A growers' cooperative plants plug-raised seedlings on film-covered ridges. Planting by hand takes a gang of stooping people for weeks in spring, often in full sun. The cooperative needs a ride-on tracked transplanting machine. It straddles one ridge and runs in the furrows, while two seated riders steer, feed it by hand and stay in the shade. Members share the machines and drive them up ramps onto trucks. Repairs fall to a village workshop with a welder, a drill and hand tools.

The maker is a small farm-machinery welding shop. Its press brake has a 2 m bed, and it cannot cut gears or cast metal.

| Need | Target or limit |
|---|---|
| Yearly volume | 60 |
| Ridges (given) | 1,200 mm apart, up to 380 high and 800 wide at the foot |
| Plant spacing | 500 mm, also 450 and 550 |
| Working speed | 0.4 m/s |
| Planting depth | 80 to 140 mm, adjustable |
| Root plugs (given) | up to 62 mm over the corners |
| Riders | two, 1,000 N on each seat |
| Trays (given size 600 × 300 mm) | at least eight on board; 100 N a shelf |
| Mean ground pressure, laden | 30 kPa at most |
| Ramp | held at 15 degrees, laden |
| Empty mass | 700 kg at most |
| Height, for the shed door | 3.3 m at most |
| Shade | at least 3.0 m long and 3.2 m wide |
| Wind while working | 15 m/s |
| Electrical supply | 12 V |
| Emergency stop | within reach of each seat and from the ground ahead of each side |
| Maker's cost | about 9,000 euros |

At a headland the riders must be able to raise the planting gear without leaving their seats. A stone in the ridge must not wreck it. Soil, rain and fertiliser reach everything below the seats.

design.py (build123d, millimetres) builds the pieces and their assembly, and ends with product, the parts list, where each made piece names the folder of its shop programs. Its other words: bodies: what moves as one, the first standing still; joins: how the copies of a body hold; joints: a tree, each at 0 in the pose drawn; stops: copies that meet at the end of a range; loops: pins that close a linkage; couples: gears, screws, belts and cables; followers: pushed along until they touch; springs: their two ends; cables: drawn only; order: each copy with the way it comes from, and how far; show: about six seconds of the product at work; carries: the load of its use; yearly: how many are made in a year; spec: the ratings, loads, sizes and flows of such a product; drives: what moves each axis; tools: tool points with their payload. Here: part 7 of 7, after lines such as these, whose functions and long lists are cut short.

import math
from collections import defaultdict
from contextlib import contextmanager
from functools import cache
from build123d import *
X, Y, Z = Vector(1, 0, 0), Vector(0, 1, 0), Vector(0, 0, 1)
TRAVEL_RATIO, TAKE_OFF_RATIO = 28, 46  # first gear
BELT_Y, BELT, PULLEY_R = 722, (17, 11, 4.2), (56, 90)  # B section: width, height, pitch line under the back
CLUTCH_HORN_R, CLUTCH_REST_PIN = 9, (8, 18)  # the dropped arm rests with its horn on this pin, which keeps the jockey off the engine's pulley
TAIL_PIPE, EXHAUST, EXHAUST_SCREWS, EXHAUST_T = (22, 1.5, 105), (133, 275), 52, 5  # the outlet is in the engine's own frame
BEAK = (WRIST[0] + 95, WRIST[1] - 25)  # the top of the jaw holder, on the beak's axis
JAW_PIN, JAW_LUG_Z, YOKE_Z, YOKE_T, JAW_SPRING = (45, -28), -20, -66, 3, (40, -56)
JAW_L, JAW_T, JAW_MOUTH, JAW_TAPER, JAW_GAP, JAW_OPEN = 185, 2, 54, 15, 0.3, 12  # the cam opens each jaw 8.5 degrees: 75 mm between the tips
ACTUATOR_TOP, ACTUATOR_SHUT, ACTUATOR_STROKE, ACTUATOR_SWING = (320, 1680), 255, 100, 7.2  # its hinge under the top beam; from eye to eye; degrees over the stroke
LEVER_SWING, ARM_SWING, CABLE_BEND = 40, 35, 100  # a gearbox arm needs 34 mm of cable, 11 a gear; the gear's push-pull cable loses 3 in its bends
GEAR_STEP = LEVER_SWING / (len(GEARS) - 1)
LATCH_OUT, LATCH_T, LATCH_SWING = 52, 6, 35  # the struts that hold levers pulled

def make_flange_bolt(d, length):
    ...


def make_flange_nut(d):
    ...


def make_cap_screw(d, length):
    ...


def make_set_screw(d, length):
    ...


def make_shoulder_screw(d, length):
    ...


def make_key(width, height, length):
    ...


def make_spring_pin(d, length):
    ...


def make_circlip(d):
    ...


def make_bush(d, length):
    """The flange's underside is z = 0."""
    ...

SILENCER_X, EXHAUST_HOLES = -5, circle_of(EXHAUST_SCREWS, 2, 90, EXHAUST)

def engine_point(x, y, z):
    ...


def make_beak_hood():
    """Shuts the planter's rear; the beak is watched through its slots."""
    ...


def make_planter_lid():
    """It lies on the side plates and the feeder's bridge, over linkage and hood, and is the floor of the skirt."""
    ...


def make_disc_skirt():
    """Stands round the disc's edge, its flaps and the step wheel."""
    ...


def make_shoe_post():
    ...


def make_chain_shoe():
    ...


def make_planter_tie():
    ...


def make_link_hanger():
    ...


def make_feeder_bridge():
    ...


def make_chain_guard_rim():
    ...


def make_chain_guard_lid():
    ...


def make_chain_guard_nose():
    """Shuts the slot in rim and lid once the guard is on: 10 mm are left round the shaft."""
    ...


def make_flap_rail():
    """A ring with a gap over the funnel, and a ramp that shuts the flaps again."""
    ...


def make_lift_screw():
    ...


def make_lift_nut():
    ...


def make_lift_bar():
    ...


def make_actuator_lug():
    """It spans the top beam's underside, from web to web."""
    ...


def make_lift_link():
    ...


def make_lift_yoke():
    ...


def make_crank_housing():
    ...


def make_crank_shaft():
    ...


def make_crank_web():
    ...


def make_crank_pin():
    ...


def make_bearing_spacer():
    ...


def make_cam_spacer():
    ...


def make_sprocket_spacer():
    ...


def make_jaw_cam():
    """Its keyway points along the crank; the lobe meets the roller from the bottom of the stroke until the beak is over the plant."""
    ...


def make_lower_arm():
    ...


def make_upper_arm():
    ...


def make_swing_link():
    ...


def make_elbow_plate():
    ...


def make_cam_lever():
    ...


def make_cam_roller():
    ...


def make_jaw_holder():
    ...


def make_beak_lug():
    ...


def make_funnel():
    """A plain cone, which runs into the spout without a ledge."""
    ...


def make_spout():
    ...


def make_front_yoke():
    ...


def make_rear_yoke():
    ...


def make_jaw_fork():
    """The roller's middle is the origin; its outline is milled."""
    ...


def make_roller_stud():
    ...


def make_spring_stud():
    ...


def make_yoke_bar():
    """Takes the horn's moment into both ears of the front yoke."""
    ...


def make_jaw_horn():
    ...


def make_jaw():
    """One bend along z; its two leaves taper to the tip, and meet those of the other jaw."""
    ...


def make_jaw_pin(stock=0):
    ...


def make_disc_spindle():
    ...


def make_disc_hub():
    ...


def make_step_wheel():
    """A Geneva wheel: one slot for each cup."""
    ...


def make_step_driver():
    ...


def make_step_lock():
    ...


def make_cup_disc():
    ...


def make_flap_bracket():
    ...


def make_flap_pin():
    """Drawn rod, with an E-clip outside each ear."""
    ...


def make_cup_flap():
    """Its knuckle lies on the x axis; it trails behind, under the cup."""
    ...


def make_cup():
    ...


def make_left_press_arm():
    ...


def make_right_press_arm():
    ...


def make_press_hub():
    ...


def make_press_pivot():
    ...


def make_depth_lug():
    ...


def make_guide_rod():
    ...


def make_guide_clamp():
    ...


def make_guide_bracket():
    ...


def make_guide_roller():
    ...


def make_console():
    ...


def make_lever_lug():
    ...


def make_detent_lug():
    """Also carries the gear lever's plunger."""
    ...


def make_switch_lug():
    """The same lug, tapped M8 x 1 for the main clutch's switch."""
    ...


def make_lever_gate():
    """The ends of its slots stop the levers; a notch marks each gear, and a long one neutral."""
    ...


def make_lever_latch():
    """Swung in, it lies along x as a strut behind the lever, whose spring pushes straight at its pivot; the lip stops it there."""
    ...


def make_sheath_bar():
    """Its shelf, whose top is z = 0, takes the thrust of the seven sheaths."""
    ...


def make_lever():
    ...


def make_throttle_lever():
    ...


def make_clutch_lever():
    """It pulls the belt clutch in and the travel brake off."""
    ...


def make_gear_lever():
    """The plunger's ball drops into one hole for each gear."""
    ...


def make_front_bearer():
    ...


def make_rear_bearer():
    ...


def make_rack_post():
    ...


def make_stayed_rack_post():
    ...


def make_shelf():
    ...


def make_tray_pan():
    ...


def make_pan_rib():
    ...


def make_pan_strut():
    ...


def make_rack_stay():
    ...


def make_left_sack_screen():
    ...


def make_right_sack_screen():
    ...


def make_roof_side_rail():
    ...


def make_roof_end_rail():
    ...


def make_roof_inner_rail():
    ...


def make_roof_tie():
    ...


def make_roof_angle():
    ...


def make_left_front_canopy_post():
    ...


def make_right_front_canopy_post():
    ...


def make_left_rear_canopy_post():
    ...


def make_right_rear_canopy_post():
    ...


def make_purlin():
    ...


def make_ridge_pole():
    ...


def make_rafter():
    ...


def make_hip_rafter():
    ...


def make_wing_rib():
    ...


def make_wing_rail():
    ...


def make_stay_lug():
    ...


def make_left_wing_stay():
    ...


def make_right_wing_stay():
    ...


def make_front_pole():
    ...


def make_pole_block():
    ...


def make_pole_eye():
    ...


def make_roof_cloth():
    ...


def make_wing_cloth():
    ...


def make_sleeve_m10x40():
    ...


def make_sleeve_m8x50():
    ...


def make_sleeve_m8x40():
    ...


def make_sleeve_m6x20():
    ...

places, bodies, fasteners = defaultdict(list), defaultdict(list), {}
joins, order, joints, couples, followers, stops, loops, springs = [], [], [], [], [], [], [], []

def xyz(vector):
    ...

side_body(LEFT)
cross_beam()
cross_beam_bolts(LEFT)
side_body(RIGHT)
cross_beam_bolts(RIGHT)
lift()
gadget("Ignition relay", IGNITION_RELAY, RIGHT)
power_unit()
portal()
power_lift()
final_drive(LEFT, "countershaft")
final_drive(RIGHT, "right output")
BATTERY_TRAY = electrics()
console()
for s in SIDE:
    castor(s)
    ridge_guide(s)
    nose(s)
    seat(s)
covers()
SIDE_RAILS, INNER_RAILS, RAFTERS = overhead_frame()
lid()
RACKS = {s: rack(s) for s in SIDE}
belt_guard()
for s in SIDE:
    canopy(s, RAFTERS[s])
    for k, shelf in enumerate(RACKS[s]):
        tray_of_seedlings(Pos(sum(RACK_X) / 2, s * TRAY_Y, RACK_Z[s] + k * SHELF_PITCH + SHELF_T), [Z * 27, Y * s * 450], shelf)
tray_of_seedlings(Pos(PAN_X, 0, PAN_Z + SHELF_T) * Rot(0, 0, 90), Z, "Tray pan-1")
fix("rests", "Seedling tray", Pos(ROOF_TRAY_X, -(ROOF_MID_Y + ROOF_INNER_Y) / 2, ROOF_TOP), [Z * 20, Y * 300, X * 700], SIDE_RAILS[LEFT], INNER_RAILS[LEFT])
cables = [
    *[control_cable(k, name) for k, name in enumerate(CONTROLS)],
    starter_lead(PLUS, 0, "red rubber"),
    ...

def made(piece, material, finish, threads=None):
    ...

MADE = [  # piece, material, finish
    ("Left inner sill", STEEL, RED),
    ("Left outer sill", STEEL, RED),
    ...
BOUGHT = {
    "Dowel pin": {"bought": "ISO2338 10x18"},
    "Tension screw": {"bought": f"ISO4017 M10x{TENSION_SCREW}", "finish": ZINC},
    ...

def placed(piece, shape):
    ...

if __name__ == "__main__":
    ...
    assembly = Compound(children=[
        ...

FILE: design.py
        *placed("Beak hood", make_beak_hood()),  # Beak hood
        *placed("Planter lid", make_planter_lid()),  # Planter lid
        *placed("Disc skirt", make_disc_skirt()),  # Disc skirt
        *placed("Shoe post", make_shoe_post()),  # Shoe post
        *placed("Chain shoe", make_chain_shoe()),  # Chain shoe
        *placed("Planter tie", make_planter_tie()),  # Planter tie
        *placed("Link hanger", make_link_hanger()),  # Link hanger
        *placed("Feeder bridge", make_feeder_bridge()),  # Feeder bridge
        *placed("Chain guard rim", make_chain_guard_rim()),  # Chain guard rim
        *placed("Chain guard lid", make_chain_guard_lid()),  # Chain guard lid
        *placed("Chain guard nose", make_chain_guard_nose()),  # Chain guard nose
        *placed("Flap rail", make_flap_rail()),  # Flap rail
        *placed("Lift screw", make_lift_screw()),  # Lift screw
        *placed("Lift nut", make_lift_nut()),  # Lift nut
        *placed("Lift bar", make_lift_bar()),  # Lift bar
        *placed("Lift link", make_lift_link()),  # Lift link
        *placed("Lift yoke", make_lift_yoke()),  # Lift yoke
        *placed("Actuator lug", make_actuator_lug()),  # Actuator lug
        *placed("Crank housing", make_crank_housing()),  # Crank housing
        *placed("Crank shaft", make_crank_shaft()),  # Crank shaft
        *placed("Crank web", make_crank_web()),  # Crank web
        *placed("Crank pin", make_crank_pin()),  # Crank pin
        *placed("Bearing spacer", make_bearing_spacer()),  # Bearing spacer
        *placed("Cam spacer", make_cam_spacer()),  # Cam spacer
        *placed("Sprocket spacer", make_sprocket_spacer()),  # Sprocket spacer
        *placed("Jaw cam", make_jaw_cam()),  # Jaw cam
        *placed("Lower arm", make_lower_arm()),  # Lower arm
        *placed("Upper arm", make_upper_arm()),  # Upper arm
        *placed("Swing link", make_swing_link()),  # Swing link
        *placed("Elbow plate", make_elbow_plate()),  # Elbow plate
        *placed("Cam lever", make_cam_lever()),  # Cam lever
        *placed("Cam roller", make_cam_roller()),  # Cam roller
        *placed("Jaw holder", make_jaw_holder()),  # Jaw holder
        *placed("Beak lug", make_beak_lug()),  # Beak lug
        *placed("Funnel", make_funnel()),  # Funnel
        *placed("Spout", make_spout()),  # Spout

        *placed("Front yoke", make_front_yoke()),  # Front yoke
        *placed("Rear yoke", make_rear_yoke()),  # Rear yoke
        *placed("Jaw fork", make_jaw_fork()),  # Jaw fork
        *placed("Roller stud", make_roller_stud()),  # Roller stud
        *placed("Spring stud", make_spring_stud()),  # Spring stud
        *placed("Yoke bar", make_yoke_bar()),  # Yoke bar
        *placed("Jaw horn", make_jaw_horn()),  # Jaw horn
        *placed("Jaw", make_jaw()),  # Jaw
        *placed("Jaw pin", make_jaw_pin()),  # Jaw pin
        *placed("Disc spindle", make_disc_spindle()),  # Disc spindle
        *placed("Disc hub", make_disc_hub()),  # Disc hub
        *placed("Step wheel", make_step_wheel()),  # Step wheel
        *placed("Step driver", make_step_driver()),  # Step driver
        *placed("Step lock", make_step_lock()),  # Step lock
        *placed("Cup disc", make_cup_disc()),  # Cup disc
        *placed("Flap bracket", make_flap_bracket()),  # Flap bracket
        *placed("Flap pin", make_flap_pin()),  # Flap pin
        *placed("Cup flap", make_cup_flap()),  # Cup flap
        *placed("Cup", make_cup()),  # Cup
        *placed("Left press arm", make_left_press_arm()),  # Left press arm
        *placed("Right press arm", make_right_press_arm()),  # Right press arm
        *placed("Press hub", make_press_hub()),  # Press hub
        *placed("Press pivot", make_press_pivot()),  # Press pivot
        *placed("Depth lug", make_depth_lug()),  # Depth lug
        *placed("Guide rod", make_guide_rod()),  # Guide rod
        *placed("Guide clamp", make_guide_clamp()),  # Guide clamp
        *placed("Guide bracket", make_guide_bracket()),  # Guide bracket
        *placed("Guide roller", make_guide_roller()),  # Guide roller
        *placed("Console", make_console()),  # Console
        *placed("Lever lug", make_lever_lug()),  # Lever lug
        *placed("Detent lug", make_detent_lug()),  # Detent lug
        *placed("Switch lug", make_switch_lug()),  # Switch lug
        *placed("Lever gate", make_lever_gate()),  # Lever gate
        *placed("Lever latch", make_lever_latch()),  # Lever latch
        *placed("Sheath bar", make_sheath_bar()),  # Sheath bar
        *placed("Lever", make_lever()),  # Lever
        *placed("Clutch lever", make_clutch_lever()),  # Clutch lever
        *placed("Gear lever", make_gear_lever()),  # Gear lever
        *placed("Throttle lever", make_throttle_lever()),  # Throttle lever
        *placed("Front bearer", make_front_bearer()),  # Front bearer
        *placed("Rear bearer", make_rear_bearer()),  # Rear bearer
        *placed("Rack post", make_rack_post()),  # Rack post
        *placed("Stayed rack post", make_stayed_rack_post()),  # Stayed rack post
        *placed("Shelf", make_shelf()),  # Shelf
        *placed("Tray pan", make_tray_pan()),  # Tray pan
        *placed("Pan rib", make_pan_rib()),  # Pan rib
        *placed("Pan strut", make_pan_strut()),  # Pan strut
        *placed("Rack stay", make_rack_stay()),  # Rack stay
        *placed("Left sack screen", make_left_sack_screen()),  # Left sack screen
        *placed("Right sack screen", make_right_sack_screen()),  # Right sack screen
        *placed("Roof side rail", make_roof_side_rail()),  # Roof side rail
        *placed("Roof end rail", make_roof_end_rail()),  # Roof end rail
        *placed("Roof inner rail", make_roof_inner_rail()),  # Roof inner rail
        *placed("Roof tie", make_roof_tie()),  # Roof tie
        *placed("Roof angle", make_roof_angle()),  # Roof angle
        *placed("Left front canopy post", make_left_front_canopy_post()),  # Left front canopy post
        *placed("Right front canopy post", make_right_front_canopy_post()),  # Right front canopy post
        *placed("Left rear canopy post", make_left_rear_canopy_post()),  # Left rear canopy post
        *placed("Right rear canopy post", make_right_rear_canopy_post()),  # Right rear canopy post
        *placed("Purlin", make_purlin()),  # Purlin
        *placed("Ridge pole", make_ridge_pole()),  # Ridge pole
        *placed("Rafter", make_rafter()),  # Rafter
        *placed("Hip rafter", make_hip_rafter()),  # Hip rafter
        *placed("Wing rib", make_wing_rib()),  # Wing rib
        *placed("Wing rail", make_wing_rail()),  # Wing rail
        *placed("Stay lug", make_stay_lug()),  # Stay lug
        *placed("Left wing stay", make_left_wing_stay()),  # Left wing stay
        *placed("Right wing stay", make_right_wing_stay()),  # Right wing stay
        *placed("Front pole", make_front_pole()),  # Front pole
        *placed("Pole block", make_pole_block()),  # Pole block
        *placed("Pole eye", make_pole_eye()),  # Pole eye
        *placed("Roof cloth", make_roof_cloth()),  # Roof cloth
        *placed("Wing cloth", make_wing_cloth()),  # Wing cloth
        *placed("Sleeve M10x40", make_sleeve_m10x40()),  # Sleeve M10x40
        *placed("Sleeve M8x50", make_sleeve_m8x50()),  # Sleeve M8x50
        *placed("Sleeve M8x40", make_sleeve_m8x40()),  # Sleeve M8x40
        *placed("Sleeve M6x20", make_sleeve_m6x20()),  # Sleeve M6x20
        *placed("Bolt M6x10", make_flange_bolt(6, 10)),  # Bolt M6x10
        *placed("Bolt M6x12", make_flange_bolt(6, 12)),  # Bolt M6x12
        *placed("Bolt M6x16", make_flange_bolt(6, 16)),  # Bolt M6x16
        *placed("Bolt M6x20", make_flange_bolt(6, 20)),  # Bolt M6x20
        *placed("Bolt M6x25", make_flange_bolt(6, 25)),  # Bolt M6x25
        *placed("Bolt M6x35", make_flange_bolt(6, 35)),  # Bolt M6x35
        *placed("Bolt M6x50", make_flange_bolt(6, 50)),  # Bolt M6x50
        *placed("Bolt M8x12", make_flange_bolt(8, 12)),  # Bolt M8x12
        *placed("Bolt M8x16", make_flange_bolt(8, 16)),  # Bolt M8x16
        *placed("Bolt M8x20", make_flange_bolt(8, 20)),  # Bolt M8x20
        *placed("Bolt M8x25", make_flange_bolt(8, 25)),  # Bolt M8x25
        *placed("Bolt M8x35", make_flange_bolt(8, 35)),  # Bolt M8x35
        *placed("Bolt M8x55", make_flange_bolt(8, 55)),  # Bolt M8x55
        *placed("Bolt M8x60", make_flange_bolt(8, 60)),  # Bolt M8x60
        *placed("Bolt M8x65", make_flange_bolt(8, 65)),  # Bolt M8x65
        *placed("Bolt M8x100", make_flange_bolt(8, 100)),  # Bolt M8x100
        *placed("Bolt M10x20", make_flange_bolt(10, 20)),  # Bolt M10x20
        *placed("Bolt M10x30", make_flange_bolt(10, 30)),  # Bolt M10x30
        *placed("Bolt M10x35", make_flange_bolt(10, 35)),  # Bolt M10x35
        *placed("Bolt M10x55", make_flange_bolt(10, 55)),  # Bolt M10x55
        *placed("Bolt M10x60", make_flange_bolt(10, 60)),  # Bolt M10x60
        *placed("Bolt M10x65", make_flange_bolt(10, 65)),  # Bolt M10x65
        *placed("Bolt M10x70", make_flange_bolt(10, 70)),  # Bolt M10x70
        *placed("Bolt M12x25", make_flange_bolt(12, 25)),  # Bolt M12x25
        *placed("Bolt M12x35", make_flange_bolt(12, 35)),  # Bolt M12x35
        *placed("Bolt M12x40", make_flange_bolt(12, 40)),  # Bolt M12x40
        *placed("Bolt M12x50", make_flange_bolt(12, 50)),  # Bolt M12x50
        *placed("Nut M6", make_flange_nut(6)),  # Nut M6
        *placed("Nut M8", make_flange_nut(8)),  # Nut M8
        *placed("Nut M10", make_flange_nut(10)),  # Nut M10
        *placed("Nut M12", make_flange_nut(12)),  # Nut M12
        *placed("Cap screw M4x16", make_cap_screw(4, 16)),  # Cap screw M4x16
        *placed("Cap screw M5x16", make_cap_screw(5, 16)),  # Cap screw M5x16
        *placed("Cap screw M5x30", make_cap_screw(5, 30)),  # Cap screw M5x30
        *placed("Cap screw M6x16", make_cap_screw(6, 16)),  # Cap screw M6x16
        *placed("Cap screw M6x25", make_cap_screw(6, 25)),  # Cap screw M6x25
        *placed("Cap screw M6x45", make_cap_screw(6, 45)),  # Cap screw M6x45
        *placed("Set screw M5x12", make_set_screw(5, 12)),  # Set screw M5x12
        *placed("Set screw M6x6", make_set_screw(6, 6)),  # Set screw M6x6
        *placed("Set screw M6x10", make_set_screw(6, 10)),  # Set screw M6x10
        *placed("Set screw M6x16", make_set_screw(6, 16)),  # Set screw M6x16
        *placed("Set screw M8x12", make_set_screw(8, 12)),  # Set screw M8x12
        *placed("Shoulder screw 8x10", make_shoulder_screw(8, 10)),  # Shoulder screw 8x10
        *placed("Shoulder screw 8x40", make_shoulder_screw(8, 40)),  # Shoulder screw 8x40
        *placed("Shoulder screw 12x12", make_shoulder_screw(12, 12)),  # Shoulder screw 12x12
        *placed("Shoulder screw 12x20", make_shoulder_screw(12, 20)),  # Shoulder screw 12x20
        *placed("Shoulder screw 12x25", make_shoulder_screw(12, 25)),  # Shoulder screw 12x25
        *placed("Shoulder screw 12x40", make_shoulder_screw(12, 40)),  # Shoulder screw 12x40
        *placed("Key 5x5x12", make_key(5, 5, 12)),  # Key 5x5x12
        *placed("Key 5x5x20", make_key(5, 5, 20)),  # Key 5x5x20
        *placed("Key 5x5x25", make_key(5, 5, 25)),  # Key 5x5x25
        *placed("Key 8x7x25", make_key(8, 7, 25)),  # Key 8x7x25
        *placed("Key 8x7x50", make_key(8, 7, 50)),  # Key 8x7x50
        *placed("Spring pin 4x12", make_spring_pin(4, 12)),  # Spring pin 4x12
        *placed("Spring pin 4x24", make_spring_pin(4, 24)),  # Spring pin 4x24
        *placed("Spring pin 4x30", make_spring_pin(4, 30)),  # Spring pin 4x30
        *placed("Spring pin 4x35", make_spring_pin(4, 35)),  # Spring pin 4x35
        *placed("Spring pin 5x32", make_spring_pin(5, 32)),  # Spring pin 5x32
        *placed("Spring pin 6x40", make_spring_pin(6, 40)),  # Spring pin 6x40
        *placed("Spring pin 8x18", make_spring_pin(*CLUTCH_REST_PIN)),  # Spring pin 8x18
        *placed("Spring pin 8x50", make_spring_pin(8, 50)),  # Spring pin 8x50
        *placed("Circlip 8", make_circlip(8)),  # Circlip 8
        *placed("Circlip 10", make_circlip(10)),  # Circlip 10
        *placed("Circlip 16", make_circlip(16)),  # Circlip 16
        *placed("Circlip 20", make_circlip(20)),  # Circlip 20
        *placed("Bush 12x12", make_bush(12, 12)),  # Bush 12x12
        *placed("Bush 16x12", make_bush(16, 12)),  # Bush 16x12
        *placed("Bush 20x15", make_bush(20, 15)),  # Bush 20x15
    ])

# One engine drives tracks and planter, with 10.9 N m at 3600 rpm: the crank at 49 rpm, and through the couples both tracks at 34 rpm (0.4 m/s, 280 N m each).
ENGINE_RPM, CRANK_RATIO = 3600, PULLEY_R[1] / PULLEY_R[0] * TAKE_OFF_RATIO

product = {
    "name": "Ride-on crawler transplanter",
    "yearly": 60,
    "pieces": {**{row[0]: made(*row) for row in MADE}, **BOUGHT, **fasteners},
    "bodies": {"frame": bodies["frame"], **bodies},
    "joins": joins,
    "joints": joints,
    "stops": stops,
    "loops": loops,
    "couples": couples,
    "followers": followers,
    "springs": springs,
    "cables": cables,
    "order": order,
    "drives": [{"joint": "crank", "by": ["Engine-1", "Engine shaft-1"], "rated": 70, "peak": 140, "speed": round(6 * ENGINE_RPM / CRANK_RATIO)},
               {"joint": "lift rod", "by": ["Lift actuator-1", "Lift actuator rod-1"], "rated": 2000, "peak": 2000, "speed": 20, "brake": True}],
    "tools": [{"on": "Jaw-1", "at": [BEAK[0], 0, BEAK[1] + YOKE_Z - JAW_L], "payload_kg": 0.1}],
    "show": [{"move": {"lift": -720, "throttle": LEVER_SWING, "left press arm": 15, "right press arm": 15}, "seconds": 0.7},
             {"move": {"crank": 1080, "left guide wheel": 1440, "right guide wheel": 1440, "left press wheel": 1080, "right press wheel": -1080}, "seconds": 3.7, "steady": True},
             {"move": {"main clutch latch": -LATCH_SWING, "planter clutch": LEVER_SWING}, "seconds": 0.3},
             {"move": {"main clutch": -LEVER_SWING, "planter clutch latch": LATCH_SWING, "throttle": 0}, "seconds": 0.3},
             {"move": {"lift rod": ACTUATOR_STROKE, "gear": -GEAR_STEP, "left press arm": 0, "right press arm": 0, "left guide": 20, "right guide": 20}, "seconds": 1.3}],
    "carries": [{"on": ["Seat-1"], "newtons": 1000}, {"on": ["Seat-2"], "newtons": 1000}],
    "spec": {"grams": 550000,
             "size": [None, None, 2900], "volts": 12, "loads": [{"on": "Jaw-1", "newtons": 150, "way": xyz(Z)}, {"on": "Shelf-4", "newtons": 100, "way": xyz(-Z)}],
             "flows": [{"of": "exhaust gas", "bar": 0.02, "in": xyz(engine_point(SILENCER_X + 3, *EXHAUST)), "out": xyz(engine_point(SILENCER_X + TAIL_PIPE[2] - 3, *EXHAUST)), "bore": 18}]},
}
